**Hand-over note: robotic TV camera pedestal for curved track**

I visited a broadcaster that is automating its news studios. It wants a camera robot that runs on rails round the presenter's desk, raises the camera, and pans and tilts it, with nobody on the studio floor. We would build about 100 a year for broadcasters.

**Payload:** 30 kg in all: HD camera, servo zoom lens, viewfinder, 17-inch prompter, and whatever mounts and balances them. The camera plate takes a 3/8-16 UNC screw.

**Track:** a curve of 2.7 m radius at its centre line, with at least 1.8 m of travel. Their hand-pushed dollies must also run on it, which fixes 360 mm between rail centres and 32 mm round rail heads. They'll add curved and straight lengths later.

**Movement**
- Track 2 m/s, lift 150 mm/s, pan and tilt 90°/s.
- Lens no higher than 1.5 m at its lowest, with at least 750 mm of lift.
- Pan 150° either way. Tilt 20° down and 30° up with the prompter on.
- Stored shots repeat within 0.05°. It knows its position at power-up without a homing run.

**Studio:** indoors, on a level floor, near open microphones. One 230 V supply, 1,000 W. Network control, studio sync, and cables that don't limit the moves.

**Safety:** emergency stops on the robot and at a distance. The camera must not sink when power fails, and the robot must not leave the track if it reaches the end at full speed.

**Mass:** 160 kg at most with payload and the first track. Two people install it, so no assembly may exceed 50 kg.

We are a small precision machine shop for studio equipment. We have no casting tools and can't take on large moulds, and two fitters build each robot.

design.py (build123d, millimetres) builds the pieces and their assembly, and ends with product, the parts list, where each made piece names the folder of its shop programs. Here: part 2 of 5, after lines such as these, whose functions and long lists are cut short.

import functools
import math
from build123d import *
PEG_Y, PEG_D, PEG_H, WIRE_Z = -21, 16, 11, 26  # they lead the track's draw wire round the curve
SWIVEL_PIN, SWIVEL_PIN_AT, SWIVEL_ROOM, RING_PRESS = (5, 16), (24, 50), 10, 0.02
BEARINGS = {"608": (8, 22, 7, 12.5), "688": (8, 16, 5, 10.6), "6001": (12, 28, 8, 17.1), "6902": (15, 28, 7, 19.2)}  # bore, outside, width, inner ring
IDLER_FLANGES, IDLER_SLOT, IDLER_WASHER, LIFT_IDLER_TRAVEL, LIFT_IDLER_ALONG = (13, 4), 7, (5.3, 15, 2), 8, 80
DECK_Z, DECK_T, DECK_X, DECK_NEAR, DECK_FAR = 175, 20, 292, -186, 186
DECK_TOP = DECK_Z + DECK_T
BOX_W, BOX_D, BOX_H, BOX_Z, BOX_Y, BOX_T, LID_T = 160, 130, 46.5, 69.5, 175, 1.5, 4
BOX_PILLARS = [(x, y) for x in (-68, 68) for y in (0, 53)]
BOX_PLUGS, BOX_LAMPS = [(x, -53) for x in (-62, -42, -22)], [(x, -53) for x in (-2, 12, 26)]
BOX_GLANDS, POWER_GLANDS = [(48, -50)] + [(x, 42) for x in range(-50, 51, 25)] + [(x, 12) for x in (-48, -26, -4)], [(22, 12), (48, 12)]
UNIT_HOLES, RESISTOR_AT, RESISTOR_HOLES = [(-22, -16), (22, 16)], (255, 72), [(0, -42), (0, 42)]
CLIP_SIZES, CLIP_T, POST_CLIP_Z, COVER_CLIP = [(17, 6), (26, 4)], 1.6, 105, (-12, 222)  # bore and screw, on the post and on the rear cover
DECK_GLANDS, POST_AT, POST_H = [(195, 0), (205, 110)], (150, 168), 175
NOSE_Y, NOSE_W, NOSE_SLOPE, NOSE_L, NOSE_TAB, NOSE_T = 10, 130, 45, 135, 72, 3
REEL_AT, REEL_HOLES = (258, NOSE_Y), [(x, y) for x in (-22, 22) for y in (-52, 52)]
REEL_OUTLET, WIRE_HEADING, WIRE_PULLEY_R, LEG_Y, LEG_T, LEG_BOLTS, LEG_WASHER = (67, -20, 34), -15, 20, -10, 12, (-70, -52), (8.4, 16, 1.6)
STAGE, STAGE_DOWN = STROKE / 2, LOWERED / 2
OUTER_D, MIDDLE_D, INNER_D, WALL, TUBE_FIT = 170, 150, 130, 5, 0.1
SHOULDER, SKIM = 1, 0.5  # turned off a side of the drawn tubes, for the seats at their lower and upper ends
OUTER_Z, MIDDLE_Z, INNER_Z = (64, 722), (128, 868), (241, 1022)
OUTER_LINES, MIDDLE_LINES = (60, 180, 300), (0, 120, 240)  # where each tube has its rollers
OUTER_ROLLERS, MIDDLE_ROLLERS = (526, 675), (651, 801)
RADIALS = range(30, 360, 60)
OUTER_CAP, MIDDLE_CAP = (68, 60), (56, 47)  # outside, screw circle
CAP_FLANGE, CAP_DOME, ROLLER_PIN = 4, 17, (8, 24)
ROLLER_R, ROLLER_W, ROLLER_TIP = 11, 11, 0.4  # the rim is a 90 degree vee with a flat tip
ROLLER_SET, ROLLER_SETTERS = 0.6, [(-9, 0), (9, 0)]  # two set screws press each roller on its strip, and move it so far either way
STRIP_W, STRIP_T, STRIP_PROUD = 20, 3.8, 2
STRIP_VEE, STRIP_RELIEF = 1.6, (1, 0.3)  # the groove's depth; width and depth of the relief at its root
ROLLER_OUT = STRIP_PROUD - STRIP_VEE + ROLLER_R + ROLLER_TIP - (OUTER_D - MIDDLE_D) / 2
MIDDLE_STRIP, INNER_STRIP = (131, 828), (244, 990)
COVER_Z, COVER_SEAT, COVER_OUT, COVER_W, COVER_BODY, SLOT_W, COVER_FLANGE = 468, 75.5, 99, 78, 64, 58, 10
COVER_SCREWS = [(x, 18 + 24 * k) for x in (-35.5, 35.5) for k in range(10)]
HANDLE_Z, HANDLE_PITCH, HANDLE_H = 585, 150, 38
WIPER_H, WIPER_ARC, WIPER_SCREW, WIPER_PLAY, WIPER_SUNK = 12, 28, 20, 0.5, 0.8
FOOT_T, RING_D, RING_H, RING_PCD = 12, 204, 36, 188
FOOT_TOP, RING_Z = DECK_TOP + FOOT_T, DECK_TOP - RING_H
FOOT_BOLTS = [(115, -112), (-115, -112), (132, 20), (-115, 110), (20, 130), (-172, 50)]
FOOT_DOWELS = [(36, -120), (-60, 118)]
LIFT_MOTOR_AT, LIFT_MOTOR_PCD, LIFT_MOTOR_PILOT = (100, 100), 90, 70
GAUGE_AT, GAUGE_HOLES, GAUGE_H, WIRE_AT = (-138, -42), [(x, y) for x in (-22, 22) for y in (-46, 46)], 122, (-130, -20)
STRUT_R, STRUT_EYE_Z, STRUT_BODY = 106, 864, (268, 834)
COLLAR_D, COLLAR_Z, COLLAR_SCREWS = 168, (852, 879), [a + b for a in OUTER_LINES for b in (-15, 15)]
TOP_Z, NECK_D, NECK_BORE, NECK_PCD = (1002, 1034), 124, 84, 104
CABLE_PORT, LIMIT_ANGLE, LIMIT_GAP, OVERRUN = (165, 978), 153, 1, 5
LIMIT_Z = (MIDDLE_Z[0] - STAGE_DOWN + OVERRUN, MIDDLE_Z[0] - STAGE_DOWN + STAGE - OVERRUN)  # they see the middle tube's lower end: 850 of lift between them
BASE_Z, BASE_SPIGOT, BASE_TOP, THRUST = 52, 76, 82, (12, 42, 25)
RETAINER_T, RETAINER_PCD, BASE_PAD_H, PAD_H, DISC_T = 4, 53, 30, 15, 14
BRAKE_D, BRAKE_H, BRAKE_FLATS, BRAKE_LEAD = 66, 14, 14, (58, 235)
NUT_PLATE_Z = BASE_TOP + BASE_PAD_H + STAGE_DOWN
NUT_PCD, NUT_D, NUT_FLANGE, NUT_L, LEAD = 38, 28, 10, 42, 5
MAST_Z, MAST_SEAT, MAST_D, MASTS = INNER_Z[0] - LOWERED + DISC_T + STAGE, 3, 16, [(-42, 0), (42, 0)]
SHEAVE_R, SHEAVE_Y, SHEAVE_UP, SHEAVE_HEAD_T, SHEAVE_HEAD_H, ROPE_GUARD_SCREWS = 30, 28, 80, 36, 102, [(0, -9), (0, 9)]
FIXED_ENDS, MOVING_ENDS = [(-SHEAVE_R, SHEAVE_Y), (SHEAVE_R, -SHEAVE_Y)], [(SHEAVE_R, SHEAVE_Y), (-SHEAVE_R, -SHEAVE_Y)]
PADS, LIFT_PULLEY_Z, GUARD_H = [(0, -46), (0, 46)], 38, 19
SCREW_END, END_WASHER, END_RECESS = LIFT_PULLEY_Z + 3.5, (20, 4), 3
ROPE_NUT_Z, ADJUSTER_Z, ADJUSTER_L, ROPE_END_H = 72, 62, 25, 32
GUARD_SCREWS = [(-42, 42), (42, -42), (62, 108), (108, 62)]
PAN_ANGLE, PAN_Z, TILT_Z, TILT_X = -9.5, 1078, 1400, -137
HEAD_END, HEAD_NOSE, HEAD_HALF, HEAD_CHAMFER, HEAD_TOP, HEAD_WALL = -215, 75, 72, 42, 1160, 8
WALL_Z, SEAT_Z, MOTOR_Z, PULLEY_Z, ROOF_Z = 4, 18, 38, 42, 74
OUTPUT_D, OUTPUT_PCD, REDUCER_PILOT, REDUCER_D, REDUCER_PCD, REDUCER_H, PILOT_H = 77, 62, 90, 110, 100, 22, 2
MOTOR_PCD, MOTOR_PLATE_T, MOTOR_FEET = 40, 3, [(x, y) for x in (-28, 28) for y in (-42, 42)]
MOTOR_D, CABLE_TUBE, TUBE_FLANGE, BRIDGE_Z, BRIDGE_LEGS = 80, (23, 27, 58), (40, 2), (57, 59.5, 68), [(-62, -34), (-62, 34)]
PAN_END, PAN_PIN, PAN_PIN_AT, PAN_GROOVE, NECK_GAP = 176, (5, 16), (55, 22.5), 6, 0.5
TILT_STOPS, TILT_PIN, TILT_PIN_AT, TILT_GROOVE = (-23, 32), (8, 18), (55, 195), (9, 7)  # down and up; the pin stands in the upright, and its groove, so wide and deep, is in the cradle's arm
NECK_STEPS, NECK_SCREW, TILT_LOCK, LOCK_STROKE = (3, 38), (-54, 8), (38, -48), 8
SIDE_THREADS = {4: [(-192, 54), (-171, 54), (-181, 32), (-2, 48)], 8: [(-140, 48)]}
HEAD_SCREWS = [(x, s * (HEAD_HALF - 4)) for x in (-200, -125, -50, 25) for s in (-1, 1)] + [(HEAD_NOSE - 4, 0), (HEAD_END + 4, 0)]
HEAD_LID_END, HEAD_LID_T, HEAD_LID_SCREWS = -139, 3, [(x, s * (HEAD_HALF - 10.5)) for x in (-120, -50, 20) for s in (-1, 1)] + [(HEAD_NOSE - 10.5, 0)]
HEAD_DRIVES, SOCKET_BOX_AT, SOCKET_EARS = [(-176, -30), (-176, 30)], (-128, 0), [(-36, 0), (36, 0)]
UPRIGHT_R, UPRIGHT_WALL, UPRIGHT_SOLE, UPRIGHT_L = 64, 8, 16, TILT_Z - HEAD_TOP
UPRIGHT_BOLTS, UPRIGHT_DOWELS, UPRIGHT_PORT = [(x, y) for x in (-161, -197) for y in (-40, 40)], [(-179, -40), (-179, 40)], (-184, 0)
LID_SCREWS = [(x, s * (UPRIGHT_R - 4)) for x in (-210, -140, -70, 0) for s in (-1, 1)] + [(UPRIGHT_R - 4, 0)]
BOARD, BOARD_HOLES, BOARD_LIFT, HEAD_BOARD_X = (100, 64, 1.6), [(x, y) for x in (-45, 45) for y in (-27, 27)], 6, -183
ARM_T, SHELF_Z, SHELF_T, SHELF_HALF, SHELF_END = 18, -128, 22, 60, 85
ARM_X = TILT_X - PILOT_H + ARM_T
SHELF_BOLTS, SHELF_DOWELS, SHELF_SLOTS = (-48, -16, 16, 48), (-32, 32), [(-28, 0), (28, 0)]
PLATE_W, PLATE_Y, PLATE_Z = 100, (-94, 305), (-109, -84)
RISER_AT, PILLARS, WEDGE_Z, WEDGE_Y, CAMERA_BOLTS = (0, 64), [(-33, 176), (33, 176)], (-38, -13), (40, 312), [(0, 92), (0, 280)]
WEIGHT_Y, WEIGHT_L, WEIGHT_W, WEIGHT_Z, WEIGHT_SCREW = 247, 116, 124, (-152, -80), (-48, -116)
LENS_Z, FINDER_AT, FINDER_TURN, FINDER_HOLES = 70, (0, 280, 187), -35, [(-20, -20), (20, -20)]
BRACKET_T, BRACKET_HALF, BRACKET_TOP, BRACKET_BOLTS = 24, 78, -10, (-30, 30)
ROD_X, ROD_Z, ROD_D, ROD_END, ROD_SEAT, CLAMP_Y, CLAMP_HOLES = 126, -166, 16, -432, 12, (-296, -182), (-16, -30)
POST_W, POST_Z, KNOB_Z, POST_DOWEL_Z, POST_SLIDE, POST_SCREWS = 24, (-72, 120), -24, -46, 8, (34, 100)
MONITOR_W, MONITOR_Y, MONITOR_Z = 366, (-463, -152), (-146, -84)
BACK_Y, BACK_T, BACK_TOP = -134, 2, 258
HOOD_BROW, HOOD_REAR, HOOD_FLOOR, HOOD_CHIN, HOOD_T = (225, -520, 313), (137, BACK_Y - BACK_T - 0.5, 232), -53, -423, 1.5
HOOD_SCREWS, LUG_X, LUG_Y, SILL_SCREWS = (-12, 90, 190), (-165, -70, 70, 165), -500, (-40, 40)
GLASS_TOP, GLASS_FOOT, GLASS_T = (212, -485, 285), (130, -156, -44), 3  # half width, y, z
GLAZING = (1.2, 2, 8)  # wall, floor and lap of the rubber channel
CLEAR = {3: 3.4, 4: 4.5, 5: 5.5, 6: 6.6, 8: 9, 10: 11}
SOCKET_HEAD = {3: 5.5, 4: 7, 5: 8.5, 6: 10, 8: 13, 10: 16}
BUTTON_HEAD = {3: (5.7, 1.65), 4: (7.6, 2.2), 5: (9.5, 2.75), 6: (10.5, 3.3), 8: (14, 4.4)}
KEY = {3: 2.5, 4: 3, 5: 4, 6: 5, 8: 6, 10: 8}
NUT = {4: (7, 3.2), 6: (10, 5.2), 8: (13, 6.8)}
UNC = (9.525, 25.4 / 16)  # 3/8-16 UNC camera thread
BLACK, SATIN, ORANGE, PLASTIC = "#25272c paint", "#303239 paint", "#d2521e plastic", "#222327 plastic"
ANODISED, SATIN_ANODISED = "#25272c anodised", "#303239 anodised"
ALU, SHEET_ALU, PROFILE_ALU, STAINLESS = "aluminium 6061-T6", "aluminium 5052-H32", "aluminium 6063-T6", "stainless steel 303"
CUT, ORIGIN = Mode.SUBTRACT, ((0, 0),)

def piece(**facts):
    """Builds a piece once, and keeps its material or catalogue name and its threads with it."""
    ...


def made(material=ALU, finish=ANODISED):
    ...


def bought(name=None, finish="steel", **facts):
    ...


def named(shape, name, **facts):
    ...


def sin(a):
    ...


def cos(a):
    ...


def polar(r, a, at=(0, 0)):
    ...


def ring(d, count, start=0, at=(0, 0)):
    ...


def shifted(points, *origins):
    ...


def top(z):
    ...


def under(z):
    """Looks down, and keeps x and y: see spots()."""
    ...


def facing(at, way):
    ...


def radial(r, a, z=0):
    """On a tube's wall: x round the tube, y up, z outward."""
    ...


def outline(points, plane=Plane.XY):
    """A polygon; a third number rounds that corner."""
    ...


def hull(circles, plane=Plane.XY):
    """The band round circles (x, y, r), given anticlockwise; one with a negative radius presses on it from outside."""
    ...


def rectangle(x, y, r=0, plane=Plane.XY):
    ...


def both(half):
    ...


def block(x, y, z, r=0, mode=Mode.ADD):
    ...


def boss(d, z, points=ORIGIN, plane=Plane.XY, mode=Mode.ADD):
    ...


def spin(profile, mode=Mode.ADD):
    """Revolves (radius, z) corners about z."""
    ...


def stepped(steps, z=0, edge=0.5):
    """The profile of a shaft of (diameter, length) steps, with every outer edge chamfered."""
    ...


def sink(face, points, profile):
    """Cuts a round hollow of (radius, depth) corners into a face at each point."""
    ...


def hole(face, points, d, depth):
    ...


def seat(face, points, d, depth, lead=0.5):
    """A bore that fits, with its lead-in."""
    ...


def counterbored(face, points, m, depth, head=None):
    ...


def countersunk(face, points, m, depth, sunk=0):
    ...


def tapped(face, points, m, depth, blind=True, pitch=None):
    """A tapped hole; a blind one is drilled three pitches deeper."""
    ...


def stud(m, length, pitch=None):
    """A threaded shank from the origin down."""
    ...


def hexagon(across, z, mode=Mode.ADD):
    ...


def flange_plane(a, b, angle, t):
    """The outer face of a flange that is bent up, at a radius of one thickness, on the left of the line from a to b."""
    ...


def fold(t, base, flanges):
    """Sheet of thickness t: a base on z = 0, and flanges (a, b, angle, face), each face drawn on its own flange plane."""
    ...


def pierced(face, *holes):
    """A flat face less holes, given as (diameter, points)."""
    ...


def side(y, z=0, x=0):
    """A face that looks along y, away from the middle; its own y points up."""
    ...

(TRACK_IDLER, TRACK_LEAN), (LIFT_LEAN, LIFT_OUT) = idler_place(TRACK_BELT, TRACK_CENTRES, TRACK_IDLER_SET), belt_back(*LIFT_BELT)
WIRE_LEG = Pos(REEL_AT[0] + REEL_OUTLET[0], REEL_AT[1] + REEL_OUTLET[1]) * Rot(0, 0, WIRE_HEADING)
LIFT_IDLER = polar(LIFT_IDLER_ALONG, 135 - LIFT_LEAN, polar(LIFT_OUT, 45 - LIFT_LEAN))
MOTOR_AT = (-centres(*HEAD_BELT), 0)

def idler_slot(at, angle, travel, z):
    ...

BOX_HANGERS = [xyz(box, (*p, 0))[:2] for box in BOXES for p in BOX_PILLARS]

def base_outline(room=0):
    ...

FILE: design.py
@made(SHEET_ALU, BLACK)
def make_box_lid():
    face = pierced(rectangle(both(BOX_W / 2), both(BOX_D / 2), 3), (CLEAR[5], BOX_PILLARS))
    with BuildPart() as lid:
        extrude(face, LID_T)
        tapped(top(LID_T), BOX_PLUGS[:2], 12, LID_T, blind=False, pitch=1)
        tapped(top(LID_T), BOX_PLUGS[2:], 17, LID_T, blind=False, pitch=1)
        tapped(top(LID_T), BOX_LAMPS, 8, LID_T, blind=False, pitch=0.75)
        tapped(top(LID_T), BOX_GLANDS, 12, LID_T, blind=False, pitch=1.5)
        tapped(top(LID_T), POWER_GLANDS, 16, LID_T, blind=False, pitch=1.5)
    part = lid.part
    part.blank = (LID_T, face, [])
    return part


NOSE_HALF = NOSE_W / 2 - 2 * NOSE_T
NOSE_EDGE = ((1 - NOSE_HALF, NOSE_L), (NOSE_HALF - 1, NOSE_L))
NOSE_ROOT = Plane((DECK_X + 2, NOSE_Y + NOSE_HALF - 1, DECK_TOP + NOSE_T), (0, -1, 0), (0, 0, -1))
NOSE = NOSE_ROOT.location * flange_plane(*NOSE_EDGE, NOSE_SLOPE, NOSE_T).location.inverse()


@made(SHEET_ALU, SATIN)
def make_nose_guard():
    """Slopes down in front of the track motor."""
    holes = [tuple(NOSE_ROOT.to_local_coords(Vector(*p, 0)))[:2] for p in shifted(REEL_HOLES, REEL_AT)]
    tab = pierced(rectangle((0, 2 * NOSE_HALF - 2), (0, NOSE_TAB)), (CLEAR[5], holes))
    run = NOSE_L - 24
    cheek = [(0, 0), (run, 0), (run, 12), (0.55 * run, 54), (0, 12)]
    wire_way = Plane(NOSE).offset(NOSE_T / 2).intersect(Axis(WIRE_LEG.position, (0, 0, 1)))
    return fold(NOSE_T, pierced(rectangle(both(NOSE_HALF), (0, NOSE_L)), (10, [tuple(Plane(NOSE).to_local_coords(wire_way))[:2]])), [
        (*NOSE_EDGE, NOSE_SLOPE, tab),
        ((NOSE_HALF, run), (NOSE_HALF, 0), 90, outline(cheek)),
        ((-NOSE_HALF, 0), (-NOSE_HALF, run), 90, outline([(run - u, v) for u, v in cheek]))])


WIRE_PULLEY_AT = (WIRE_PULLEY_R, WIRE_Z + WIRE_PULLEY_R)


@made("PA12", PLASTIC)
def make_wire_leg():
    """Hangs behind the nose guard. The draw wire comes down at the origin, and leaves its pulley along x, toward the pegs."""
    (x, z), heel = WIRE_PULLEY_AT, LEG_BOLTS[0] - 7
    flank = [(heel, DECK_Z), (heel, DECK_Z - 10), (-16, DECK_Z - 10, 6), (2, 146, 10), (2, z + 14, 10), (x - 9, z - 9, 5), (x + 9, z - 9, 5), (x + 9, 140, 10), (-10, DECK_Z, 4)]
    with BuildPart() as leg:
        extrude(outline(flank, Plane.XZ.offset(-LEG_Y)), LEG_T, dir=(0, -1, 0))
        hole(under(DECK_Z - 10), [(u, LEG_Y - LEG_T / 2) for u in LEG_BOLTS], CLEAR[5], 10)
        hole(side(LEG_Y - LEG_T, z, x), ORIGIN, 8.4, LEG_T)
    return leg.part


CABLE_POST, MONITOR_ROD = (15, POST_H, 8, POST_CLIP_Z), (ROD_D, PLATE_Y[0] - BRACKET_T + ROD_SEAT - ROD_END, 8)


@made()
def make_tapped_rod(d, length, m, clip_z=None):
    with BuildPart() as rod:
        spin(stepped([(d, length)]))
        tapped([under(0), top(length)], ORIGIN, m, 2.5 * m)
        if clip_z:
            tapped(radial(d / 2, 0, clip_z), ORIGIN, CLIP_SIZES[0][1], d, blind=False)
    return rod.part


# ---------------------------------------------------------------- column

@made()
def make_foot_plate():
    with BuildPart() as plate:
        extrude(outline([(-192, -104, 10), (-135, -135, 10), (150, -135, 15), (150, 150, 15), (-135, 150, 15), (-192, 70, 10)]), FOOT_T)
        seat(top(FOOT_T), ORIGIN, OUTER_D + 2, FOOT_T)  # clear of the tube, which the foot ring centres
        hole(top(FOOT_T), [LIFT_MOTOR_AT], LIFT_MOTOR_PILOT + 1, FOOT_T)  # the jackshaft centres the motor before its screws are tightened
        hole(top(FOOT_T), BOX_HANGERS[1::2], 11, FOOT_T)
        seat(top(FOOT_T), FOOT_DOWELS, 8.03, FOOT_T)
        hole(top(FOOT_T), FOOT_BOLTS, CLEAR[8], FOOT_T)
        hole(top(FOOT_T), ring(RING_PCD, 6), CLEAR[6], FOOT_T)
        tapped(top(FOOT_T), ring(LIFT_MOTOR_PCD, 4, 45, LIFT_MOTOR_AT), 6, FOOT_T, blind=False)
        tapped(top(FOOT_T), shifted(GAUGE_HOLES, GAUGE_AT), 5, FOOT_T, blind=False)
        tapped(top(FOOT_T), [(0, -STRUT_R)], 8, FOOT_T, blind=False)
    return plate.part


def round_about(r, z, angles=RADIALS):
    return [radial(r, a, z) for a in angles]


def sleeve(bore, outside, height, edge=0.5):
    a, b = bore / 2, outside / 2
    return [(a + edge, 0), (b - edge, 0), (b, edge), (b, height - edge), (b - edge, height), (a + edge, height), (a, height - edge), (a, edge)]


@made()
def make_foot_ring():
    with BuildPart() as foot:
        spin(sleeve(OUTER_D - 2 * SHOULDER + TUBE_FIT, RING_D, RING_H, 0.3))
        tapped(top(RING_H), ring(RING_PCD, 6), 6, 15)
        countersunk(round_about(RING_D / 2, RING_H / 2), ORIGIN, 5, 18)
    return foot.part


def cap_screws(cap):
    """The four near the middle, then the four at the sides."""
    return sorted(ring(cap[1], 8, 22.5), key=lambda p: round(abs(p[0])))


def roller_faces(d, lines, heights):
    return [radial(d / 2, a, z) for z in heights for a in lines]


def seat_bore(d):
    return d - 2 * WALL + 2 * SHOULDER


def tube_profile(d, ends, bored, foot=0, neck=0):
    """The lower end is bored up to a shoulder for its disc; foot and neck are the lengths that are turned outside, below and above."""
    r, length, bore = d / 2, ends[1] - ends[0], seat_bore(d) / 2
    lower = [(r - SHOULDER - 0.5, 0), (r - SHOULDER, 0.5), (r - SHOULDER, foot), (r, foot)] if foot else [(r, 0)]
    upper = [(r, length - neck), (r - SKIM, length - neck), (r - SKIM, length - 0.5), (r - SKIM - 0.5, length)] if neck else [(r, length)]
    return [(bore + 0.5, 0), *lower, *upper, (r - WALL, length), (r - WALL, bored), (bore, bored), (bore, 0.5)]


OUTER_TUBE = (OUTER_D, OUTER_Z, BASE_SPIGOT - OUTER_Z[0], DECK_TOP - OUTER_Z[0], 0)
MIDDLE_TUBE = (MIDDLE_D, MIDDLE_Z, NUT_PLATE_Z + DISC_T - MIDDLE_Z[0], 0, MIDDLE_Z[1] - COLLAR_Z[0] + 1)
INNER_TUBE = (INNER_D, INNER_Z, DISC_T, 0, INNER_Z[1] - TOP_Z[0] + 1)


def roller_windows(faces, cap):
    for face in faces:
        extrude(rectangle(both(ROLLER_W / 2 + 0.5), both(ROLLER_R + 1), 2.6, face), WALL + 1, both=True, mode=CUT)
        extrude(rectangle(both(ROLLER_PIN[1] / 2 + 2.6), both(ROLLER_PIN[0] / 2 + 0.03), 2.6, face.offset(ROLLER_OUT - ROLLER_PIN[0] / 2 - ROLLER_SET)), 3, mode=CUT)
    tapped(faces, cap_screws(cap), 3, 12, blind=False)


def strip_face(ends, play=0):
    return rectangle(both(STRIP_W / 2 + play), (-play, ends[1] - ends[0] + play), STRIP_W / 2 - 1 + play)


def strip_beds(d, lines, z):
    return round_about(d / 2 + STRIP_PROUD - STRIP_T, z, lines)


def wiper_screws(d, lines, z):
    return round_about(d / 2, z - WIPER_H / 2, [a + b for a in lines for b in both(WIPER_SCREW)])


LIMIT_FACES = [radial(OUTER_D / 2 - turned, LIMIT_ANGLE, z) for turned, z in zip((SHOULDER, 0), LIMIT_Z)]


@made()
def make_outer_tube():
    low, high, r = *OUTER_Z, OUTER_D / 2
    with BuildPart() as tube:
        spin(tube_profile(*OUTER_TUBE))
        for face in round_about(COVER_SEAT, COVER_Z - low, MIDDLE_LINES):
            extrude(rectangle(both(45), (0, high - COVER_Z + 10), 0, face), 12, mode=CUT)
            extrude(rectangle(both(SLOT_W / 2), (0, high - COVER_Z + 10), 3.5, face), -3, mode=CUT)
            tapped(face, COVER_SCREWS, 3, 6, blind=False)
        roller_windows(roller_faces(OUTER_D, OUTER_LINES, [z - low for z in OUTER_ROLLERS]), OUTER_CAP)
        countersunk(wiper_screws(OUTER_D, OUTER_LINES, high - low), ORIGIN, 3, WALL + 1, WIPER_SUNK)
        countersunk(round_about(r - SHOULDER, (BASE_SPIGOT - low) / 2), ORIGIN, 4, WALL)
        tapped(round_about(r - SHOULDER, RING_Z + RING_H / 2 - low), ORIGIN, 5, WALL, blind=False)
        tapped([Plane(Pos(0, 0, -low) * face.location) for face in LIMIT_FACES], ORIGIN, 8, WALL + 1, blind=False, pitch=1)
    return tube.part


@made()
def make_middle_tube():
    low, high, r = *MIDDLE_Z, MIDDLE_D / 2
    with BuildPart() as tube:
        spin(tube_profile(*MIDDLE_TUBE))
        for bed in strip_beds(MIDDLE_D, OUTER_LINES, MIDDLE_STRIP[0] - low):
            extrude(bed * strip_face(MIDDLE_STRIP, 0.15), 3, mode=CUT)
        roller_windows(roller_faces(MIDDLE_D, MIDDLE_LINES, [z - low for z in MIDDLE_ROLLERS]), MIDDLE_CAP)
        countersunk(wiper_screws(MIDDLE_D - 2 * SKIM, MIDDLE_LINES, high - low), ORIGIN, 3, WALL + 1, WIPER_SUNK - SKIM)
        countersunk(round_about(r, NUT_PLATE_Z + DISC_T / 2 - low), ORIGIN, 4, WALL + 1)
        tapped(round_about(r - SKIM, high - WIPER_H / 2 - low, COLLAR_SCREWS), ORIGIN, 5, WALL + 1, blind=False)
    return tube.part


@made()
def make_inner_tube():
    low, high, r = *INNER_Z, INNER_D / 2
    with BuildPart() as tube:
        spin(tube_profile(*INNER_TUBE))
        for bed in strip_beds(INNER_D, MIDDLE_LINES, INNER_STRIP[0] - low):
            extrude(bed * strip_face(INNER_STRIP, 0.15), 3, mode=CUT)
        countersunk(round_about(r, DISC_T / 2), ORIGIN, 4, WALL + 1)
        tapped(round_about(r - SKIM, (TOP_Z[0] + high) / 2 - low), ORIGIN, 5, WALL + 1, blind=False)
        tapped(radial(r, CABLE_PORT[0], CABLE_PORT[1] - low), ORIGIN, 25, WALL + 2, blind=False, pitch=1.5)
    return tube.part


@made("stainless steel 420", "stainless steel")
def make_guide_strip(ends):
    """The rollers run in its groove. Set to 300 N each, the six of a stage hold 120 N m about the column without play."""
    with BuildPart() as strip:
        extrude(strip_face(ends), STRIP_T)
        extrude(outline([(0, STRIP_T - STRIP_VEE), (STRIP_VEE, STRIP_T), (-STRIP_VEE, STRIP_T)], Plane.XZ), ends[1] - ends[0], dir=(0, 1, 0), mode=CUT)
        r = STRIP_RELIEF[0] / 2
        extrude(hull([(0, STRIP_T - STRIP_VEE - STRIP_RELIEF[1] + r, r), (0, STRIP_T, r)], Plane.XZ), ends[1] - ends[0], dir=(0, 1, 0), mode=CUT)
    return strip.part


def cap_profile(cap, tube_d):
    """The turned blank; z = 0 on the tube."""
    r, dome = cap[0] / 2, cap[1] / 2 - 3.5
    drop = math.ceil(tube_d / 2 - math.sqrt((tube_d / 2) ** 2 - r ** 2))
    return [(0, -drop), (r, -drop), (r, CAP_FLANGE), (dome, CAP_FLANGE), (13.5, CAP_DOME, 5), (0, CAP_DOME)]


@made()
def make_roller_cap(cap, tube_d):
    with BuildPart() as part:
        spin(cap_profile(cap, tube_d))
        boss(tube_d, both(cap[0]), [(0, -tube_d / 2)], Plane.XZ, CUT)
        block(both(ROLLER_W / 2 + 0.02), both(ROLLER_R + 1), (-10, ROLLER_OUT + ROLLER_R + 1), 2.6, CUT)  # holds the roller's inner ring sideways
        block(both(ROLLER_PIN[1] / 2 + 2.6), both(ROLLER_PIN[0] / 2 + 0.03), (-10, ROLLER_OUT + ROLLER_PIN[0] / 2 + ROLLER_SET), 2.6, CUT)
        tapped(top(CAP_DOME), ROLLER_SETTERS, 4, CAP_DOME - ROLLER_OUT - ROLLER_PIN[0] / 2, blind=False)
        hole(top(CAP_FLANGE), cap_screws(cap), CLEAR[3], 14)
    return part.part


HANDLE_HOLES = [(0, HANDLE_Z - COVER_Z + v) for v in both(HANDLE_PITCH / 2)]
COVER_H, COVER_BEVEL = COVER_OUT - COVER_SEAT, 10


@made(ALU, SATIN_ANODISED)
def make_slot_cover(handle=True):
    """Bridges a slot of the outer tube, in which the middle tube's caps run."""
    length = OUTER_Z[1] - COVER_Z
    with BuildPart() as cover:
        block(both(COVER_W / 2), (0, length), (0, COVER_FLANGE))
        extrude(outline([(0, 0), (length, 0), (length, COVER_H), (COVER_BEVEL, COVER_H), (0, COVER_H - COVER_BEVEL)], Plane.YZ), COVER_BODY / 2, both=True)
        block(both(SLOT_W / 2), (12, length + 20), (0, COVER_H - 5), 8.5, CUT)
        hole(top(COVER_FLANGE), COVER_SCREWS, CLEAR[3], COVER_FLANGE)
        if handle:
            countersunk(under(COVER_H - 5), HANDLE_HOLES, 6, 5)
        else:
            tapped(top(COVER_H), [COVER_CLIP], 4, 5, blind=False)
    return cover.part


@made("acetal (POM)", PLASTIC)
def make_wiper(bore):
    """Straddles a strip, and keeps what falls on the column away from the rollers."""
    r = bore / 2
    with BuildPart() as wiper:
        revolve(rectangle((r - WALL + WIPER_PLAY, r), (0, WIPER_H), 0, Plane.XZ.rotated((0, 0, -WIPER_ARC))), Axis.Z, 2 * WIPER_ARC)
        block((r - 10, r - WALL + STRIP_PROUD + 1.3), both(STRIP_W / 2 + 0.3), (0, WIPER_H), 1.6, CUT)
        hole(wiper_screws(bore, [0], WIPER_H), ORIGIN, 4, WALL)  # for brass inserts
    return wiper.part


@made()
def make_collar():
    height, socket = COLLAR_Z[1] - COLLAR_Z[0], MIDDLE_Z[1] - COLLAR_Z[0]
    r, bore, lip = COLLAR_D / 2, (MIDDLE_D + TUBE_FIT) / 2 - SKIM, INNER_D / 2 + STRIP_PROUD + 2
    with BuildPart() as collar:
        spin([(bore + 0.5, 0), (r - 1, 0), (r, 1), (r, height - 1), (r - 1, height), (lip + 1, height), (lip, height - 1), (lip, socket), (bore, socket), (bore, 0.5)])
        countersunk(round_about(r, socket - WIPER_H / 2, COLLAR_SCREWS), ORIGIN, 5, 10)
        tapped(radial(r, 270, STRUT_EYE_Z - COLLAR_Z[0]), ORIGIN, 6, 11)
    return collar.part


ARM_ANGLE, ARM_REACH, ARM_Z = math.degrees(math.atan2(WIRE_AT[1], WIRE_AT[0])), math.hypot(*WIRE_AT) - COLLAR_D / 2, 1015


@made()
def make_top_plate():
    height, socket, r, bore, pilot = TOP_Z[1] - TOP_Z[0], INNER_Z[1] - TOP_Z[0], COLLAR_D / 2, (INNER_D + TUBE_FIT) / 2 - SKIM, NECK_BORE / 2 - 0.03
    with BuildPart() as plate:
        spin([(bore + 0.5, 0), (r - 1, 0), (r, 1), (r, height - 1), (r - 1, height), (pilot, height), (pilot, height + 2.5), (pilot - 0.5, height + 3),
              (30, height + 3), (30, socket), (bore, socket), (bore, 0.5)])
        hole(top(height), ring(NECK_PCD, 4, 45), CLEAR[8], height - socket)
        countersunk(round_about(r, socket / 2), ORIGIN, 5, 20)
        tapped(radial(r, ARM_ANGLE, ARM_Z - TOP_Z[0]), ORIGIN, 6, 12)
    return plate.part


@made()
def make_wire_arm():
    """Holds the lift encoder's wire."""
    with BuildPart() as arm:
        spin(stepped([(15, ARM_REACH + 9)]))
        tapped(under(0), ORIGIN, 6, 12)
        tapped(Plane((0, -7.5, ARM_REACH), (1, 0, 0), (0, -1, 0)), ORIGIN, 4, 15, blind=False)
    return arm.part


NECK_H, PAN_SWEEP = PAN_Z + WALL_Z - NECK_GAP - TOP_Z[1], PAN_END - math.degrees((PAN_GROOVE - PAN_PIN[0]) / 2 / PAN_PIN_AT[0])


def neck_profile():
    r, bore, recess, floor = NECK_D / 2, NECK_BORE / 2, OUTPUT_D / 2 + 0.03, PAN_Z - TOP_Z[1]
    (low, high), flange, bed = NECK_STEPS, TUBE_FLANGE[0] / 2 + 0.05, floor - TUBE_FLANGE[1]
    return [(bore + 0.5, 0), (r - 1.5, 0), (r - 1.5, low), (r, low), (r, high - 0.5), (r - 0.5, high), (r - 2, high), (r - 2, NECK_H), (recess + 0.5, NECK_H), (recess, NECK_H - 0.5),
            (recess, floor), (flange, floor), (flange, bed), (17, bed), (17, floor - 10), (bore, floor - 10), (bore, 0.5)]


def stop_groove(r, middle, sweep, width):
    with BuildSketch() as groove:
        SlotArc(Edge.make_three_point_arc(*(polar(r, middle + k * sweep) for k in (-1, 0, 1))), width)
    return groove.sketch.face()


@made()
def make_neck():
    """The head's stop pin runs in its groove."""
    with BuildPart() as neck:
        spin(neck_profile())
        extrude(top(NECK_H) * stop_groove(PAN_PIN_AT[0], PAN_PIN_AT[1] + PAN_ANGLE, PAN_SWEEP, PAN_GROOVE), PAN_GROOVE, dir=(0, 0, -1), mode=CUT)
        tapped(under(0), ring(NECK_PCD, 4, 45), 8, 20)
        tapped(radial(NECK_D / 2, *NECK_SCREW), ORIGIN, 4, 7)
        hole(top(PAN_Z - TOP_Z[1]), ring(OUTPUT_PCD, 8), CLEAR[5], 10)
    return neck.part


@made()
def make_column_base():
    """Closes the outer tube, and carries the ball screw and the jackshaft."""
    rim, spigot, height = OUTER_Z[0] - BASE_Z, BASE_SPIGOT - BASE_Z, BASE_TOP - BASE_Z
    with BuildPart() as base:
        extrude(base_outline(), rim)
        idler_slot(LIFT_IDLER, 225 - LIFT_LEAN, LIFT_IDLER_TRAVEL, (0, rim))
        boss(seat_bore(OUTER_D) - TUBE_FIT, (rim, spigot))
        boss(MIDDLE_D - 2 * WALL - 8, (spigot, height))
        seat(top(height), ORIGIN, THRUST[1], THRUST[2])
        hole(top(height), ORIGIN, 32, height)
        seat(top(rim), [LIFT_MOTOR_AT], BEARINGS["6001"][1] - RING_PRESS, BEARINGS["6001"][2])
        hole(top(rim), [LIFT_MOTOR_AT], 23, rim)
        tapped(top(height), ring(RETAINER_PCD, 4), 4, 10)
        tapped(top(height), PADS, 6, 15)
        hole(top(height), [polar(*BRAKE_LEAD)], 6, height)
        hole(under(0), FIXED_ENDS, 16, ROPE_NUT_Z - BASE_Z)  # room for a socket on the rope adjuster's lock nut
        tapped(under(ROPE_NUT_Z - BASE_Z), FIXED_ENDS, 6, BASE_TOP - ROPE_NUT_Z, blind=False)
        tapped(round_about((seat_bore(OUTER_D) - TUBE_FIT) / 2, (rim + spigot) / 2), ORIGIN, 4, 12)
        tapped(under(0), GUARD_SCREWS, 4, 8)
    return base.part


@made(STAINLESS, "stainless steel")
def make_retainer():
    with BuildPart() as retainer:
        spin(sleeve(33, BRAKE_D, RETAINER_T, 0.3))
        hole(top(RETAINER_T), ring(RETAINER_PCD, 4), CLEAR[4], RETAINER_T)
    return retainer.part


@made(STAINLESS, "stainless steel")
def make_end_washer():
    """Draws the lift pulley's hub against the thrust bearing's inner rings, which preloads them and holds the ball screw down."""
    (d, t), bore, sunk = END_WASHER, CLEAR[5] / 2, 1.12 * 5
    with BuildPart() as washer:
        spin([(bore, 0), (d / 2 - 0.3, 0), (d / 2, 0.3), (d / 2, t - 0.3), (d / 2 - 0.3, t), (sunk, t), (bore, t - sunk + bore)])
    return washer.part


@made("PA12", PLASTIC)
def make_belt_guard():
    wall, inside = 2.5, [(0, 0, 51), (*LIFT_IDLER, 13), (*LIFT_MOTOR_AT, 20.5)]
    with BuildPart() as guard:
        extrude(hull([(x, y, r + wall) for x, y, r in inside]), GUARD_H)
        extrude(hull(inside, top(wall)), GUARD_H, mode=CUT)
        boss(12, (0, GUARD_H), GUARD_SCREWS)
        counterbored(under(0), GUARD_SCREWS, 4, GUARD_H, 6)
    return guard.part


@made(ALU, "aluminium")
def make_nut_plate():
    d = seat_bore(MIDDLE_D) - TUBE_FIT
    with BuildPart() as plate:
        spin(sleeve(NUT_D + 0.05, d, DISC_T, 0.3))
        hole(top(DISC_T), ring(NUT_PCD, 4, 45), CLEAR[5], DISC_T)
        hole(top(DISC_T), FIXED_ENDS, 12, DISC_T)
        seat(top(DISC_T), MASTS, MAST_D + 0.05, MAST_SEAT)
        hole(top(DISC_T), MASTS, CLEAR[8], DISC_T)
        tapped(top(DISC_T), PADS, 6, DISC_T, blind=False)
        tapped(round_about(d / 2, DISC_T / 2), ORIGIN, 4, 12)
    return plate.part


@made(ALU, "aluminium")
def make_rope_plate():
    d = seat_bore(INNER_D) - TUBE_FIT
    with BuildPart() as plate:
        spin(sleeve(36, d, DISC_T, 0.3))
        hole(top(DISC_T), MASTS, MAST_D + 2, DISC_T)
        hole(top(DISC_T), FIXED_ENDS, 12, DISC_T)
        tapped(top(DISC_T), MOVING_ENDS, 6, DISC_T, blind=False)
        tapped(round_about(d / 2, DISC_T / 2), ORIGIN, 4, 9.5)
    return plate.part


MAST_L = MAST_Z - (NUT_PLATE_Z - STAGE_DOWN + DISC_T) + 2 * MAST_SEAT

@made("steel C45", "blackened steel")
def make_mast_rod():
    with BuildPart() as rod:
        spin(stepped([(MAST_D, MAST_L)]))
        tapped([under(0), top(MAST_L)], ORIGIN, 8, 16)
    return rod.part


@made(ALU, "aluminium")
def make_sheave_head():
    half = [(16, 0), (53, 0), (53, 20), (14, 20, 8.5), (14, SHEAVE_HEAD_H, 6)]
    notch = [(-16, 9, 6.5), (16, 9, 6.5)]
    with BuildPart() as head:
        extrude(outline(half + [(-p[0], *p[1:]) for p in reversed(half)] + notch, Plane.XZ), SHEAVE_HEAD_T / 2, both=True)
        seat(under(0), MASTS, MAST_D + 0.05, MAST_SEAT)
        hole(top(20), MASTS, CLEAR[8], 20)
        tapped(side(SHEAVE_HEAD_T / 2, SHEAVE_UP), ORIGIN, 8, SHEAVE_HEAD_T, blind=False)
        tapped(top(SHEAVE_HEAD_H), ROPE_GUARD_SCREWS, 4, 10)
    return head.part


@made("PA12", PLASTIC)
def make_rope_guard():
    """Arches over both sheaves, closer than a rope is thick, so that a slack rope stays in its groove."""
    inside, crown = SHEAVE_R + 3.8, SHEAVE_UP + SHEAVE_R + 7
    with BuildPart() as guard:
        boss(2 * inside + 7, both(SHEAVE_Y + 6), [(0, SHEAVE_UP)], Plane.XZ)
        boss(2 * inside, both(SHEAVE_Y + 6), [(0, SHEAVE_UP)], Plane.XZ, CUT)
        block(both(40), both(40), (0, SHEAVE_UP + 5), mode=CUT)
        block(both(7), both(SHEAVE_HEAD_T / 2), (SHEAVE_HEAD_H, crown - 2))
        counterbored(top(crown + 1), ROPE_GUARD_SCREWS, 4, crown + 1 - SHEAVE_HEAD_H, 8)
    return guard.part


# ---------------------------------------------------------------- head

def head_outline(z, inset=0, r=4, end=None):
    half, nose, cut, end = HEAD_HALF - inset, HEAD_NOSE - inset, HEAD_CHAMFER - 0.6 * inset, end or HEAD_END + inset
    corners = [(end, -half), (nose - cut, -half), (nose, cut - half), (nose, half - cut), (nose - cut, half), (end, half)]
    return outline([(*p, r) for p in corners], top(z))


def joint_seat():
    """What a head joint needs of the wall that it stands on."""
    seat(top(SEAT_Z), ORIGIN, REDUCER_PILOT + 0.04, SEAT_Z - WALL_Z)
    tapped(top(SEAT_Z), ring(REDUCER_PCD, 8), 4, 9)
    hole(top(SEAT_Z), [MOTOR_AT], MOTOR_D + 5, 8)
    tapped(top(SEAT_Z), shifted(MOTOR_FEET, MOTOR_AT) + BRIDGE_LEGS, 4, 10)


@made("acetal (POM)", PLASTIC)
def make_cable_tube():
    """Lines a reducer's input shaft, which makes 1,500 rpm, without touching it; the output's screws clamp its flange."""
    (bore, outside, height), (flange, t) = CABLE_TUBE, TUBE_FLANGE
    with BuildPart() as tube:
        spin([(bore / 2, -t, 1.5), (flange / 2, -t), (flange / 2, 0), (14.95, 0), (14.95, 3), (14.45, 3.5), (outside / 2, 3.5), (outside / 2, height), (bore / 2, height, 1.5)])
    return tube.part


@made("PA12", PLASTIC)
def make_cable_bridge():
    """Carries the cables over a joint's pulleys and belt; they are tied down through its slots."""
    (low, floor, high), ends, x = BRIDGE_Z, (MOTOR_AT[0] - 22, -CABLE_TUBE[1] / 2 - 2), BRIDGE_LEGS[0][0]
    with BuildPart() as bridge:
        block(ends, both(16), (low, high), 2)
        extrude(hull([(*leg, 4.5) for leg in BRIDGE_LEGS], top(low)), floor - low)
        boss(9, (SEAT_Z, low), BRIDGE_LEGS)
        block(ends, both(13.5), (floor, high), mode=CUT)
        for at in (x - 36, x + 24):
            block((at - 3, at + 3), both(16), (floor, floor + 2), mode=CUT)
        hole(top(floor), BRIDGE_LEGS, CLEAR[4], floor - SEAT_Z)
    return bridge.part


HEAD_DRIVE_HOLES = shifted([(-y, x) for x, y in UNIT_HOLES], *HEAD_DRIVES)
SOCKET_PORT = (-149, -17)


@made(ALU, SATIN_ANODISED)
def make_head_plate():
    with BuildPart() as plate:
        extrude(head_outline(WALL_Z), SEAT_Z - WALL_Z)
        joint_seat()
        counterbored(under(WALL_Z), HEAD_SCREWS, 3, SEAT_Z - WALL_Z)
        counterbored(under(WALL_Z), HEAD_DRIVE_HOLES, 3, SEAT_Z - WALL_Z)
        tapped(under(WALL_Z), shifted(SOCKET_EARS, SOCKET_BOX_AT), 4, SEAT_Z - WALL_Z, blind=False)
        hole(top(SEAT_Z), [SOCKET_PORT], 7, SEAT_Z - WALL_Z)
        seat(under(WALL_Z), [polar(*PAN_PIN_AT)], PAN_PIN[0] - RING_PRESS, 11)
    return plate.part


@made(ALU, SATIN_ANODISED)
def make_head_housing():
    height = HEAD_TOP - PAN_Z
    with BuildPart() as housing:
        extrude(head_outline(SEAT_Z), height - SEAT_Z)
        extrude(head_outline(SEAT_Z, HEAD_WALL, 10), ROOF_Z - SEAT_Z, mode=CUT)
        extrude(head_outline(ROOF_Z, 16, 10, HEAD_LID_END + 6), height - ROOF_Z, mode=CUT)
        extrude(head_outline(height - HEAD_LID_T, 2, 4.5, HEAD_LID_END), HEAD_LID_T, mode=CUT)
        tapped(top(height - HEAD_LID_T), HEAD_LID_SCREWS, 3, height - HEAD_LID_T - ROOF_Z, blind=False)
        tapped(under(SEAT_Z), HEAD_SCREWS, 3, 10)
        hole(top(height), UPRIGHT_BOLTS, CLEAR[8], height - ROOF_Z)
        seat(top(height), UPRIGHT_DOWELS, 6, height - ROOF_Z)
        hole(top(height), [UPRIGHT_PORT], 25, height - ROOF_Z)
        for m, points in SIDE_THREADS.items():
            tapped(side(-HEAD_HALF), points, m, HEAD_WALL, blind=False)
    return housing.part


@made(SHEET_ALU, SATIN_ANODISED)
def make_head_lid():
    """Lies flush in the housing's roof; the pan belt and motor are reached through it with the upright on."""
    face = head_outline(0, 2.4, 4.5, HEAD_LID_END + 0.4)
    with BuildPart() as lid:
        extrude(face, HEAD_LID_T)
        countersunk(top(HEAD_LID_T), HEAD_LID_SCREWS, 3, HEAD_LID_T)
    part = lid.part
    part.blank = (HEAD_LID_T, face, [])
    return part


def upright_outline(z, inset=0, sole=0, r=0):
    half = UPRIGHT_R - inset
    with BuildSketch(top(z)) as shape:
        add(outline([(sole - UPRIGHT_L, -half, r)[:3 if r else 2], (0, -half), (0, half), (sole - UPRIGHT_L, half, r)[:3 if r else 2]]))
        Circle(half)
    return shape.sketch.face()


def on_sole(points):
    """Points of the head's roof, on the upright's sole."""
    return [(y, TILT_X - x) for x, y in points]


HEAD_BOARD_HOLES = shifted([(y, x) for x, y in BOARD_HOLES], (HEAD_BOARD_X, 0))
SOLE = Plane((-UPRIGHT_L, 0, 0), (0, -1, 0), (-1, 0, 0))


@made(ALU, SATIN_ANODISED)
def make_upright():
    with BuildPart() as upright:
        extrude(upright_outline(WALL_Z), ROOF_Z - WALL_Z)
        extrude(upright_outline(SEAT_Z, UPRIGHT_WALL, UPRIGHT_SOLE, 10), ROOF_Z - SEAT_Z, mode=CUT)
        joint_seat()
        tapped(top(SEAT_Z), HEAD_BOARD_HOLES, 3, 8)
        tapped(top(ROOF_Z), LID_SCREWS, 3, 8)
        seat(under(WALL_Z), [TILT_LOCK[::-1]], 6.1, LOCK_STROKE)
        seat(under(WALL_Z), [polar(*TILT_PIN_AT)], TILT_PIN[0] - RING_PRESS, 11)
        tapped(SOLE, on_sole(UPRIGHT_BOLTS), 8, UPRIGHT_SOLE, blind=False)
        seat(SOLE, on_sole(UPRIGHT_DOWELS), 6.03, 11)
        hole(SOLE, on_sole([UPRIGHT_PORT]), 25, UPRIGHT_SOLE)
    return upright.part


@made(SHEET_ALU, SATIN_ANODISED)
def make_upright_lid():
    return fold(3, pierced(upright_outline(0), (CLEAR[3], LID_SCREWS)), [])


@made("stainless steel 304", "stainless steel")
def make_motor_plate():
    with BuildSketch() as plate:
        add(pierced(rectangle(both(35), both(48), 5), (20, ORIGIN), (CLEAR[4], ring(MOTOR_PCD, 4, 45))))
        with Locations(*MOTOR_FEET):
            SlotCenterToCenter(4, CLEAR[4], mode=CUT)  # the belt is tightened in these slots
    return fold(MOTOR_PLATE_T, plate.sketch.face(), [])


SOCKET_BOX_H, SOCKET_SPOTS, SOCKET_THREADS, SOCKET_WALL = 34, [(-10.5, 0), (14.5, 0)], (20, 14), side(25, -18)


@made("PA12", PLASTIC)
def make_socket_box():
    with BuildPart() as box:
        block(both(30), both(25), (-SOCKET_BOX_H, 0), 4)
        block(both(43), both(8), (-4, 0), 4)
        block(both(27), both(22), (3 - SOCKET_BOX_H, 0), 2, CUT)
        hole(top(0), SOCKET_EARS, CLEAR[4], 4)
        for spot, m in zip(SOCKET_SPOTS, SOCKET_THREADS):
            hole(SOCKET_WALL, [spot], m + 0.4, 3)
    return box.part


SHELF_MID = SHELF_Z + SHELF_T / 2 - 1


@made()
def make_cradle_arm():
    """x along the lens, y up, z along the tilt axis from the face that takes the shelf."""
    with BuildPart() as arm:
        extrude(hull([(0, 0, 46), (6 - SHELF_HALF, SHELF_Z + 6, 6), (SHELF_HALF - 6, SHELF_Z + 6, 6)]), -ARM_T)
        seat(under(-ARM_T), ORIGIN, OUTPUT_D + 0.06, PILOT_H)
        hole(under(-ARM_T), ORIGIN, TUBE_FLANGE[0] + 0.1, PILOT_H + TUBE_FLANGE[1])
        hole(top(0), ORIGIN, 30, ARM_T)
        tapped(top(0), [TILT_LOCK], 12, ARM_T, blind=False, pitch=1.5)
        # the upright's stop pin runs in this groove; the upright's x is up, so its angles count from the arm's y
        middle, play = 90 - TILT_PIN_AT[1] + sum(TILT_STOPS) / 2, math.degrees((TILT_GROOVE[0] - TILT_PIN[0]) / 2 / TILT_PIN_AT[0])
        extrude(top(-ARM_T) * stop_groove(TILT_PIN_AT[0], middle, (TILT_STOPS[1] - TILT_STOPS[0]) / 2 - play, TILT_GROOVE[0]), TILT_GROOVE[1], dir=(0, 0, 1), mode=CUT)
        counterbored(top(0), ring(OUTPUT_PCD, 8), 5, ARM_T, 6)
        counterbored(under(-ARM_T), [(u, SHELF_MID) for u in SHELF_BOLTS], 6, ARM_T, 7)
        seat(top(0), [(u, SHELF_MID) for u in SHELF_DOWELS], 6, 10)
    return arm.part


@made()
def make_cradle_shelf():
    end = Plane((ARM_X, 0, SHELF_MID), (0, -1, 0), (-1, 0, 0))
    with BuildPart() as shelf:
        extrude(outline([(ARM_X, -SHELF_HALF), (SHELF_END, -SHELF_HALF, 8), (SHELF_END, SHELF_HALF, 8), (ARM_X, SHELF_HALF)], top(SHELF_Z)), SHELF_T)
        block(both(PLATE_W / 2 + 0.1), both(SHELF_HALF), (PLATE_Z[0], SHELF_Z + SHELF_T), mode=CUT)
        for x, y in SHELF_SLOTS:  # the payload is balanced along these
            extrude(hull([(x, y - 30, CLEAR[8] / 2), (x, y + 30, CLEAR[8] / 2)], top(SHELF_Z)), SHELF_T, mode=CUT)
        tapped(end, [(u, 0) for u in SHELF_BOLTS], 6, 22)
        seat(end, [(u, 0) for u in SHELF_DOWELS], 6.03, 13)
    return shelf.part


PLATE_MID = sum(PLATE_Z) / 2


@made()
def make_balance_plate():
    low, high = PLATE_Z
    with BuildPart() as plate:
        extrude(outline([(-PLATE_W / 2, PLATE_Y[0]), (PLATE_W / 2, PLATE_Y[0]), (PLATE_W / 2, PLATE_Y[1], 6), (-PLATE_W / 2, PLATE_Y[1], 6)], top(low)), high - low)
        extrude(hull([(0, WEIGHT_Y - 30, CLEAR[8] / 2), (0, WEIGHT_Y + 30, CLEAR[8] / 2)], top(low)), high - low, mode=CUT)
        tapped(under(low), SHELF_SLOTS, 8, 16)
        sink(under(low), [RISER_AT], [(8, 0), (8, 11), (5.25, 11), (5.25, high - low)])
        counterbored(under(low), PILLARS, 6, high - low, 12)
        tapped(side(PLATE_Y[0], PLATE_MID), [(x, 0) for x in BRACKET_BOLTS], 8, 20)
    return plate.part


RISER_H, FRONT_RISER, REAR_RISER = WEDGE_Z[0] - PLATE_Z[1], (10.5, 64), (CLEAR[6], 14)


@made()
def make_riser(bore, outside):
    with BuildPart() as riser:
        spin(sleeve(bore, outside, RISER_H))
    return riser.part


@made("mild steel S235", BLACK)
def make_counterweight():
    with BuildPart() as weight:
        block(both(WEIGHT_W / 2), both(WEIGHT_L / 2), WEIGHT_Z, 6)
        block(both(PLATE_W / 2 + 0.4), both(WEIGHT_L / 2), (PLATE_Z[0], WEIGHT_Z[1]), mode=CUT)
        tapped(top(PLATE_Z[0]), ORIGIN, 8, 18)
        tapped(side(WEIGHT_L / 2), [WEIGHT_SCREW], 5, 14)
    return weight.part


# ---------------------------------------------------------------- prompter

@made()
def make_prompter_bracket():
    """x across, y up, z forward from the balance plate's end."""
    low, arm = ROD_Z - 12, ROD_Z + 12
    half = [(ROD_X + 12, low, 11), (ROD_X + 12, arm, 11), (BRACKET_HALF, arm, 12), (BRACKET_HALF, BRACKET_TOP, 3), (BRACKET_HALF - 30, BRACKET_TOP, 3), (BRACKET_HALF - 30, -70, 12)]
    with BuildPart() as bracket:
        extrude(outline(half + [(-p[0], *p[1:]) for p in reversed(half)]), BRACKET_T)
        block(both(56), (arm, -120), (0, BRACKET_T), 12, CUT)
        seat(top(BRACKET_T), [(x, ROD_Z) for x in both(ROD_X)], ROD_D + 0.05, ROD_SEAT)
        hole(top(BRACKET_T), [(x, ROD_Z) for x in both(ROD_X)], CLEAR[8], BRACKET_T)
        counterbored(top(BRACKET_T), [(x, PLATE_MID) for x in BRACKET_BOLTS], 8, BRACKET_T, 9)
        tapped([facing((x, KNOB_Z, BRACKET_T / 2), (x, 0, 0)) for x in both(BRACKET_HALF)], ORIGIN, 8, 16)
        seat([facing((x, POST_DOWEL_Z, BRACKET_T / 2), (x, 0, 0)) for x in both(BRACKET_HALF)], ORIGIN, 8, 13)
    return bracket.part


@made()
def make_hood_post():
    """x from the hood backward, y up, z across; it slides on its knob to set the hood's height, and its slot ends before the hood can touch the lens."""
    depth = PLATE_Y[0] - BACK_Y
    with BuildPart() as post:
        extrude(outline([(0, POST_Z[0]), (depth, POST_Z[0], 8), (depth, POST_Z[1], 26), (0, POST_Z[1])], top(-POST_W / 2)), POST_W)
        for ends in ((POST_DOWEL_Z - POST_SLIDE, KNOB_Z + POST_SLIDE), (KNOB_Z + POST_SLIDE + 16, POST_Z[1] - 40)):
            extrude(hull([(depth - BRACKET_T / 2, z, 4.1) for z in ends]), POST_W, both=True, mode=CUT)
        tapped([facing((0, z, 0), (-1, 0, 0)) for z in POST_SCREWS], ORIGIN, 5, 12)
    return post.part


@made(ALU, "aluminium")
def make_rod_clamp():
    """Round the rod, which lies along y; the thumb screw is toward +x."""
    high = MONITOR_Z[0] - ROD_Z
    with BuildPart() as clamp:
        extrude(outline([(-38, high - 10), (-11, high - 10, 3.5), (-11, -11, 5), (14, -11, 5), (14, high), (-38, high)], Plane.XZ), 8, both=True)
        seat(side(8), ORIGIN, ROD_D + 0.1, 16)
        hole(top(high), [(x - 2, 0) for x in CLAMP_HOLES], CLEAR[4], 10)
        tapped(facing((14, 0, 0), (1, 0, 0)), ORIGIN, 5, 7, blind=False)
    return clamp.part


HOOD_SLOPE = math.degrees(math.atan2(HOOD_BROW[2] - HOOD_REAR[2], HOOD_REAR[1] - HOOD_BROW[1]))
HOOD_SPLAY = math.degrees(math.atan2(HOOD_BROW[0] - HOOD_REAR[0], HOOD_REAR[1] - HOOD_BROW[1]))
HOOD_BEND = math.degrees(math.acos(sin(HOOD_SLOPE) * sin(HOOD_SPLAY)))
ROOF = Plane((0, *HOOD_REAR[1:]), (1, 0, 0), (0, -sin(HOOD_SLOPE), -cos(HOOD_SLOPE)))
BACK = Plane((0, BACK_Y, 0), (1, 0, 0), (0, -1, 0))


def roof_z(y):
    return HOOD_REAR[2] + (HOOD_REAR[1] - y) * sin(HOOD_SLOPE) / cos(HOOD_SLOPE)


def hood_side(y, z, hand):
    """A place on the outside of the hood."""
    return facing((hand * (HOOD_REAR[0] + (HOOD_REAR[1] - y) * sin(HOOD_SPLAY) / cos(HOOD_SPLAY)), y, z), (hand * cos(HOOD_SPLAY), sin(HOOD_SPLAY), 0))


HOOD_FASTENERS = {hand: [hood_side(BACK_Y - 17, z, hand) for z in HOOD_SCREWS] for hand in (-1, 1)}


def laid_on(plane, points, frame=Plane.XY):
    return [tuple(plane.to_local_coords(frame.to_local_coords(Vector(p))))[:2] for p in points]


@made(SHEET_ALU, BLACK)
def make_hood_roof():
    """The sides are bonded to its two flanges: a hood of one blank would strike the brake's ram."""
    (rear_x, _), (brow_x, length) = laid_on(ROOF, [HOOD_REAR, HOOD_BROW])
    inset = HOOD_T * (2 * math.tan(math.radians(HOOD_BEND / 2)) + 1 / sin(HOOD_BEND)) * math.hypot(brow_x - rear_x, length) / length
    rear, brow = rear_x - inset, brow_x - inset
    roof = pierced(outline([(-rear, 0), (rear, 0), (brow, length), (-brow, length)]), (CLEAR[4], laid_on(ROOF, [(x, LUG_Y, roof_z(LUG_Y)) for x in LUG_X])))
    edge = [(rear + (brow - rear) * y / length, y) for y in (length - 4, 4)]
    return fold(HOOD_T, roof, [(a, b, HOOD_BEND, rectangle((0, math.dist(a, b)), (0, 12))) for a, b in (edge, [(-x, y) for x, y in reversed(edge)])])


HOOD_SIDES = [Plane((hand * HOOD_REAR[0], *HOOD_REAR[1:]), (hand * sin(HOOD_SPLAY), -cos(HOOD_SPLAY), 0), (-cos(HOOD_SPLAY), -hand * sin(HOOD_SPLAY), 0)).offset(HOOD_T * (hand - 1) / 2)
              for hand in (1, -1)]


@made(SHEET_ALU, BLACK)
def make_hood_side():
    rear, brow, chin, heel = laid_on(HOOD_SIDES[0], [HOOD_REAR, HOOD_BROW] + [hood_side(y, HOOD_FLOOR, 1).origin for y in (HOOD_CHIN, HOOD_REAR[1])])
    return fold(HOOD_T, pierced(outline([rear, brow, (*chin, 8), (*heel, 4)]), (CLEAR[4], laid_on(HOOD_SIDES[0], [f.origin for f in HOOD_FASTENERS[1]]))), [])


POST_X = BRACKET_HALF + POST_W / 2
SILL_Z = HOOD_FLOOR + 10


@made(SHEET_ALU, BLACK)
def make_hood_back():
    bend, high = 90 - HOOD_SPLAY, HOOD_SCREWS[-1] + 20
    half = hood_side(BACK_Y, 0, 1).origin.X - HOOD_T / cos(HOOD_SPLAY) - 2 * BACK_T * math.tan(math.radians(bend / 2))
    wall = pierced(outline([(-half, HOOD_FLOOR), (half, HOOD_FLOOR), (half, BACK_TOP, 6), (-half, BACK_TOP, 6)]), (110, [(0, LENS_Z)]),
                   (CLEAR[5], [(x, z) for x in both(POST_X) for z in POST_SCREWS]), (CLEAR[4], [(x, SILL_Z) for x in SILL_SCREWS]))
    flanges = []
    for hand, a, b in ((1, (half, high), (half, HOOD_FLOOR + 26)), (-1, (-half, HOOD_FLOOR + 26), (-half, high))):
        holes = laid_on(flange_plane(a, b, bend, BACK_T), [f.origin for f in HOOD_FASTENERS[hand]], BACK)
        flanges.append((a, b, bend, pierced(rectangle((0, math.dist(a, b)), (0, 22)), (CLEAR[4], holes))))
    return fold(BACK_T, wall, flanges)


def glass_groove(y, z, toward):
    """The room for the glass's edge at y, z, with its rubber channel; it opens backward and down for toward = 1."""
    u, v = Vector(cos(45), -sin(45)) * toward, Vector(cos(45), sin(45)) * (GLASS_T / 2 + GLAZING[0])
    return outline([tuple(Vector(y, z) + u * k + v * j)[:2] for k, j in ((-GLAZING[1], -1), (14, -1), (14, 1), (-GLAZING[1], 1))])


def ceiling(y):
    return roof_z(y) - HOOD_T / cos(HOOD_SLOPE)


BROW_HALF, SILL_HALF = 207, 128


def brow_section():
    _, y, z = GLASS_TOP
    with BuildSketch() as section:
        add(outline([(-514, ceiling(-514)), (-514, z - 3), (y + 1, z - 11), (y + 13, z + 1), (y + 13, ceiling(y + 13))]))
        add(outline([(-510, ceiling(-510) - 4.5), (-510, z + 0.5), (y - 7, z - 4), (y - 7, ceiling(y - 7) - 4.5)]), mode=CUT)
        add(glass_groove(y, z, 1), mode=CUT)
    return section.sketch.face()


def sill_section():
    _, y, z = GLASS_FOOT
    with BuildSketch() as section:
        add(outline([(BACK_Y - BACK_T, HOOD_FLOOR), (BACK_Y - BACK_T, z + 11), (y - 1, z + 11), (y - 11, z + 1), (y - 4, HOOD_FLOOR)]))
        add(glass_groove(y, z, -1), mode=CUT)
    return section.sketch.face()


def on_roof(x, lift=0):
    return Plane((x, LUG_Y, roof_z(LUG_Y)), (1, 0, 0), -ROOF.z_dir).offset(lift)


@made(PROFILE_ALU)
def make_brow_bar():
    with BuildPart() as bar:
        extrude(Plane.YZ * brow_section(), BROW_HALF, both=True)
        tapped([on_roof(x, -HOOD_T) for x in LUG_X], ORIGIN, 4, 5, blind=False)
    return bar.part


@made(PROFILE_ALU)
def make_sill_bar():
    with BuildPart() as bar:
        extrude(Plane.YZ * sill_section(), SILL_HALF, both=True)
        tapped(Plane((0, BACK_Y - BACK_T, SILL_Z), (-1, 0, 0), (0, 1, 0)), [(x, 0) for x in SILL_SCREWS], 4, 9)
    return bar.part


@made("PA12", PLASTIC)
def make_hood_lug():
    with BuildPart() as lug:
        extrude(outline([(-10, 0), (14, 0), (14, 3), (-4, 11, 4), (-10, 11, 2)], Plane.YZ), 8, both=True)
        counterbored(top(12), ORIGIN, 4, 12, 8)
    return lug.part


@made("FR4", "green plastic")
def make_control_board():
    with BuildPart() as board:
        block(both(BOARD[0] / 2), both(BOARD[1] / 2), (0, BOARD[2]))
        hole(top(BOARD[2]), BOARD_HOLES, 3.2, BOARD[2])
    return board.part


# ---------------------------------------------------------------- bought: fasteners and bearings

@piece(finish="stainless steel")
def make_screw(standard, m, length, grade=None):
    with BuildPart() as screw:
        shank = [(0, -length), (m / 2 - 0.1 * m, -length), (m / 2, 0.1 * m - length)]
        if standard == "ISO4762":
            r = SOCKET_HEAD[m] / 2
            head, high = [(m / 2, 0), (r, 0), (r, 0.9 * m), (r - 0.1 * m, m)], m
        elif standard == "ISO7380":
            d, high = BUTTON_HEAD[m]
            head = [(m / 2, 0), (d / 2, 0), (d / 2, 0.15 * high), (0.45 * d, 0.4 * high), (0.25 * d, high)]
        elif standard == "ISO10642":
            head, high = [(m / 2, -0.62 * m), (1.12 * m, 0)], 0
        else:
            head, high = [(m / 2, 0)], 0
        spin(shank + head + [(0, high)])
        hexagon({"ISO4762": KEY[m], "ISO4026": m / 2}.get(standard, 0.62 * m), (high - 0.4 * m, high), CUT)
    name = f"{standard} M{m}x{length}"
    return named(screw.part, f"{name} {grade}", finish="blackened steel") if grade else named(screw.part, name)


def cap_screw(m, length):
    return make_screw("ISO4762", m, length)


def button_screw(m, length):
    return make_screw("ISO7380", m, length)


def flat_screw(m, length, grade=None):
    return make_screw("ISO10642", m, length, grade)


def set_screw(m, length):
    return make_screw("ISO4026", m, length)


@bought("socket cap screw 3/8-16 UNC x 3 inch", "stainless steel", grams=48)
def make_camera_screw():
    with BuildPart() as screw:
        stud(UNC[0], 76.2, UNC[1])
        boss(14.3, (0, 9.5))
        hexagon(7.9, (5, 9.5), CUT)
    return screw.part


@bought(finish="stainless steel")
def make_nut(m=4):
    across, high = NUT[m]
    with BuildPart() as nut:
        hexagon(across, (0, high))
        boss(m, (0, high), mode=CUT)
    return named(nut.part, f"ISO4032 M{m}")


@bought("ISO4035 M6", "stainless steel")
def make_lock_nut():
    with BuildPart() as nut:
        hexagon(10, (0, 3.2))
        boss(6, (0, 3.2), mode=CUT)
    return nut.part


@bought(finish="stainless steel")
def make_washer(name, bore, outside, t):
    with BuildPart() as washer:
        spin([(bore / 2, 0), (outside / 2, 0), (outside / 2, t), (bore / 2, t)])
    return named(washer.part, name)


@bought("INSERT M3x4", "brass")
def make_insert():
    with BuildPart() as insert:
        spin([(1.5, -4), (2, -4), (2, 0), (1.5, 0)])
    return insert.part


@bought(finish="blackened steel")
def make_shoulder_screw(d, length, m):
    with BuildPart() as screw:
        stud(m, 1.5 * m + 1)
        boss(d - 0.04, (0, length))
        boss(d + m // 2 + 2, (length, length + m // 2 + 2.5))
        hexagon(d / 2, (length + 2, length + 10), CUT)
    return named(screw.part, f"hardened shoulder screw {d} x {length}, M{m}", grams=round(screw.part.volume * 0.0079))
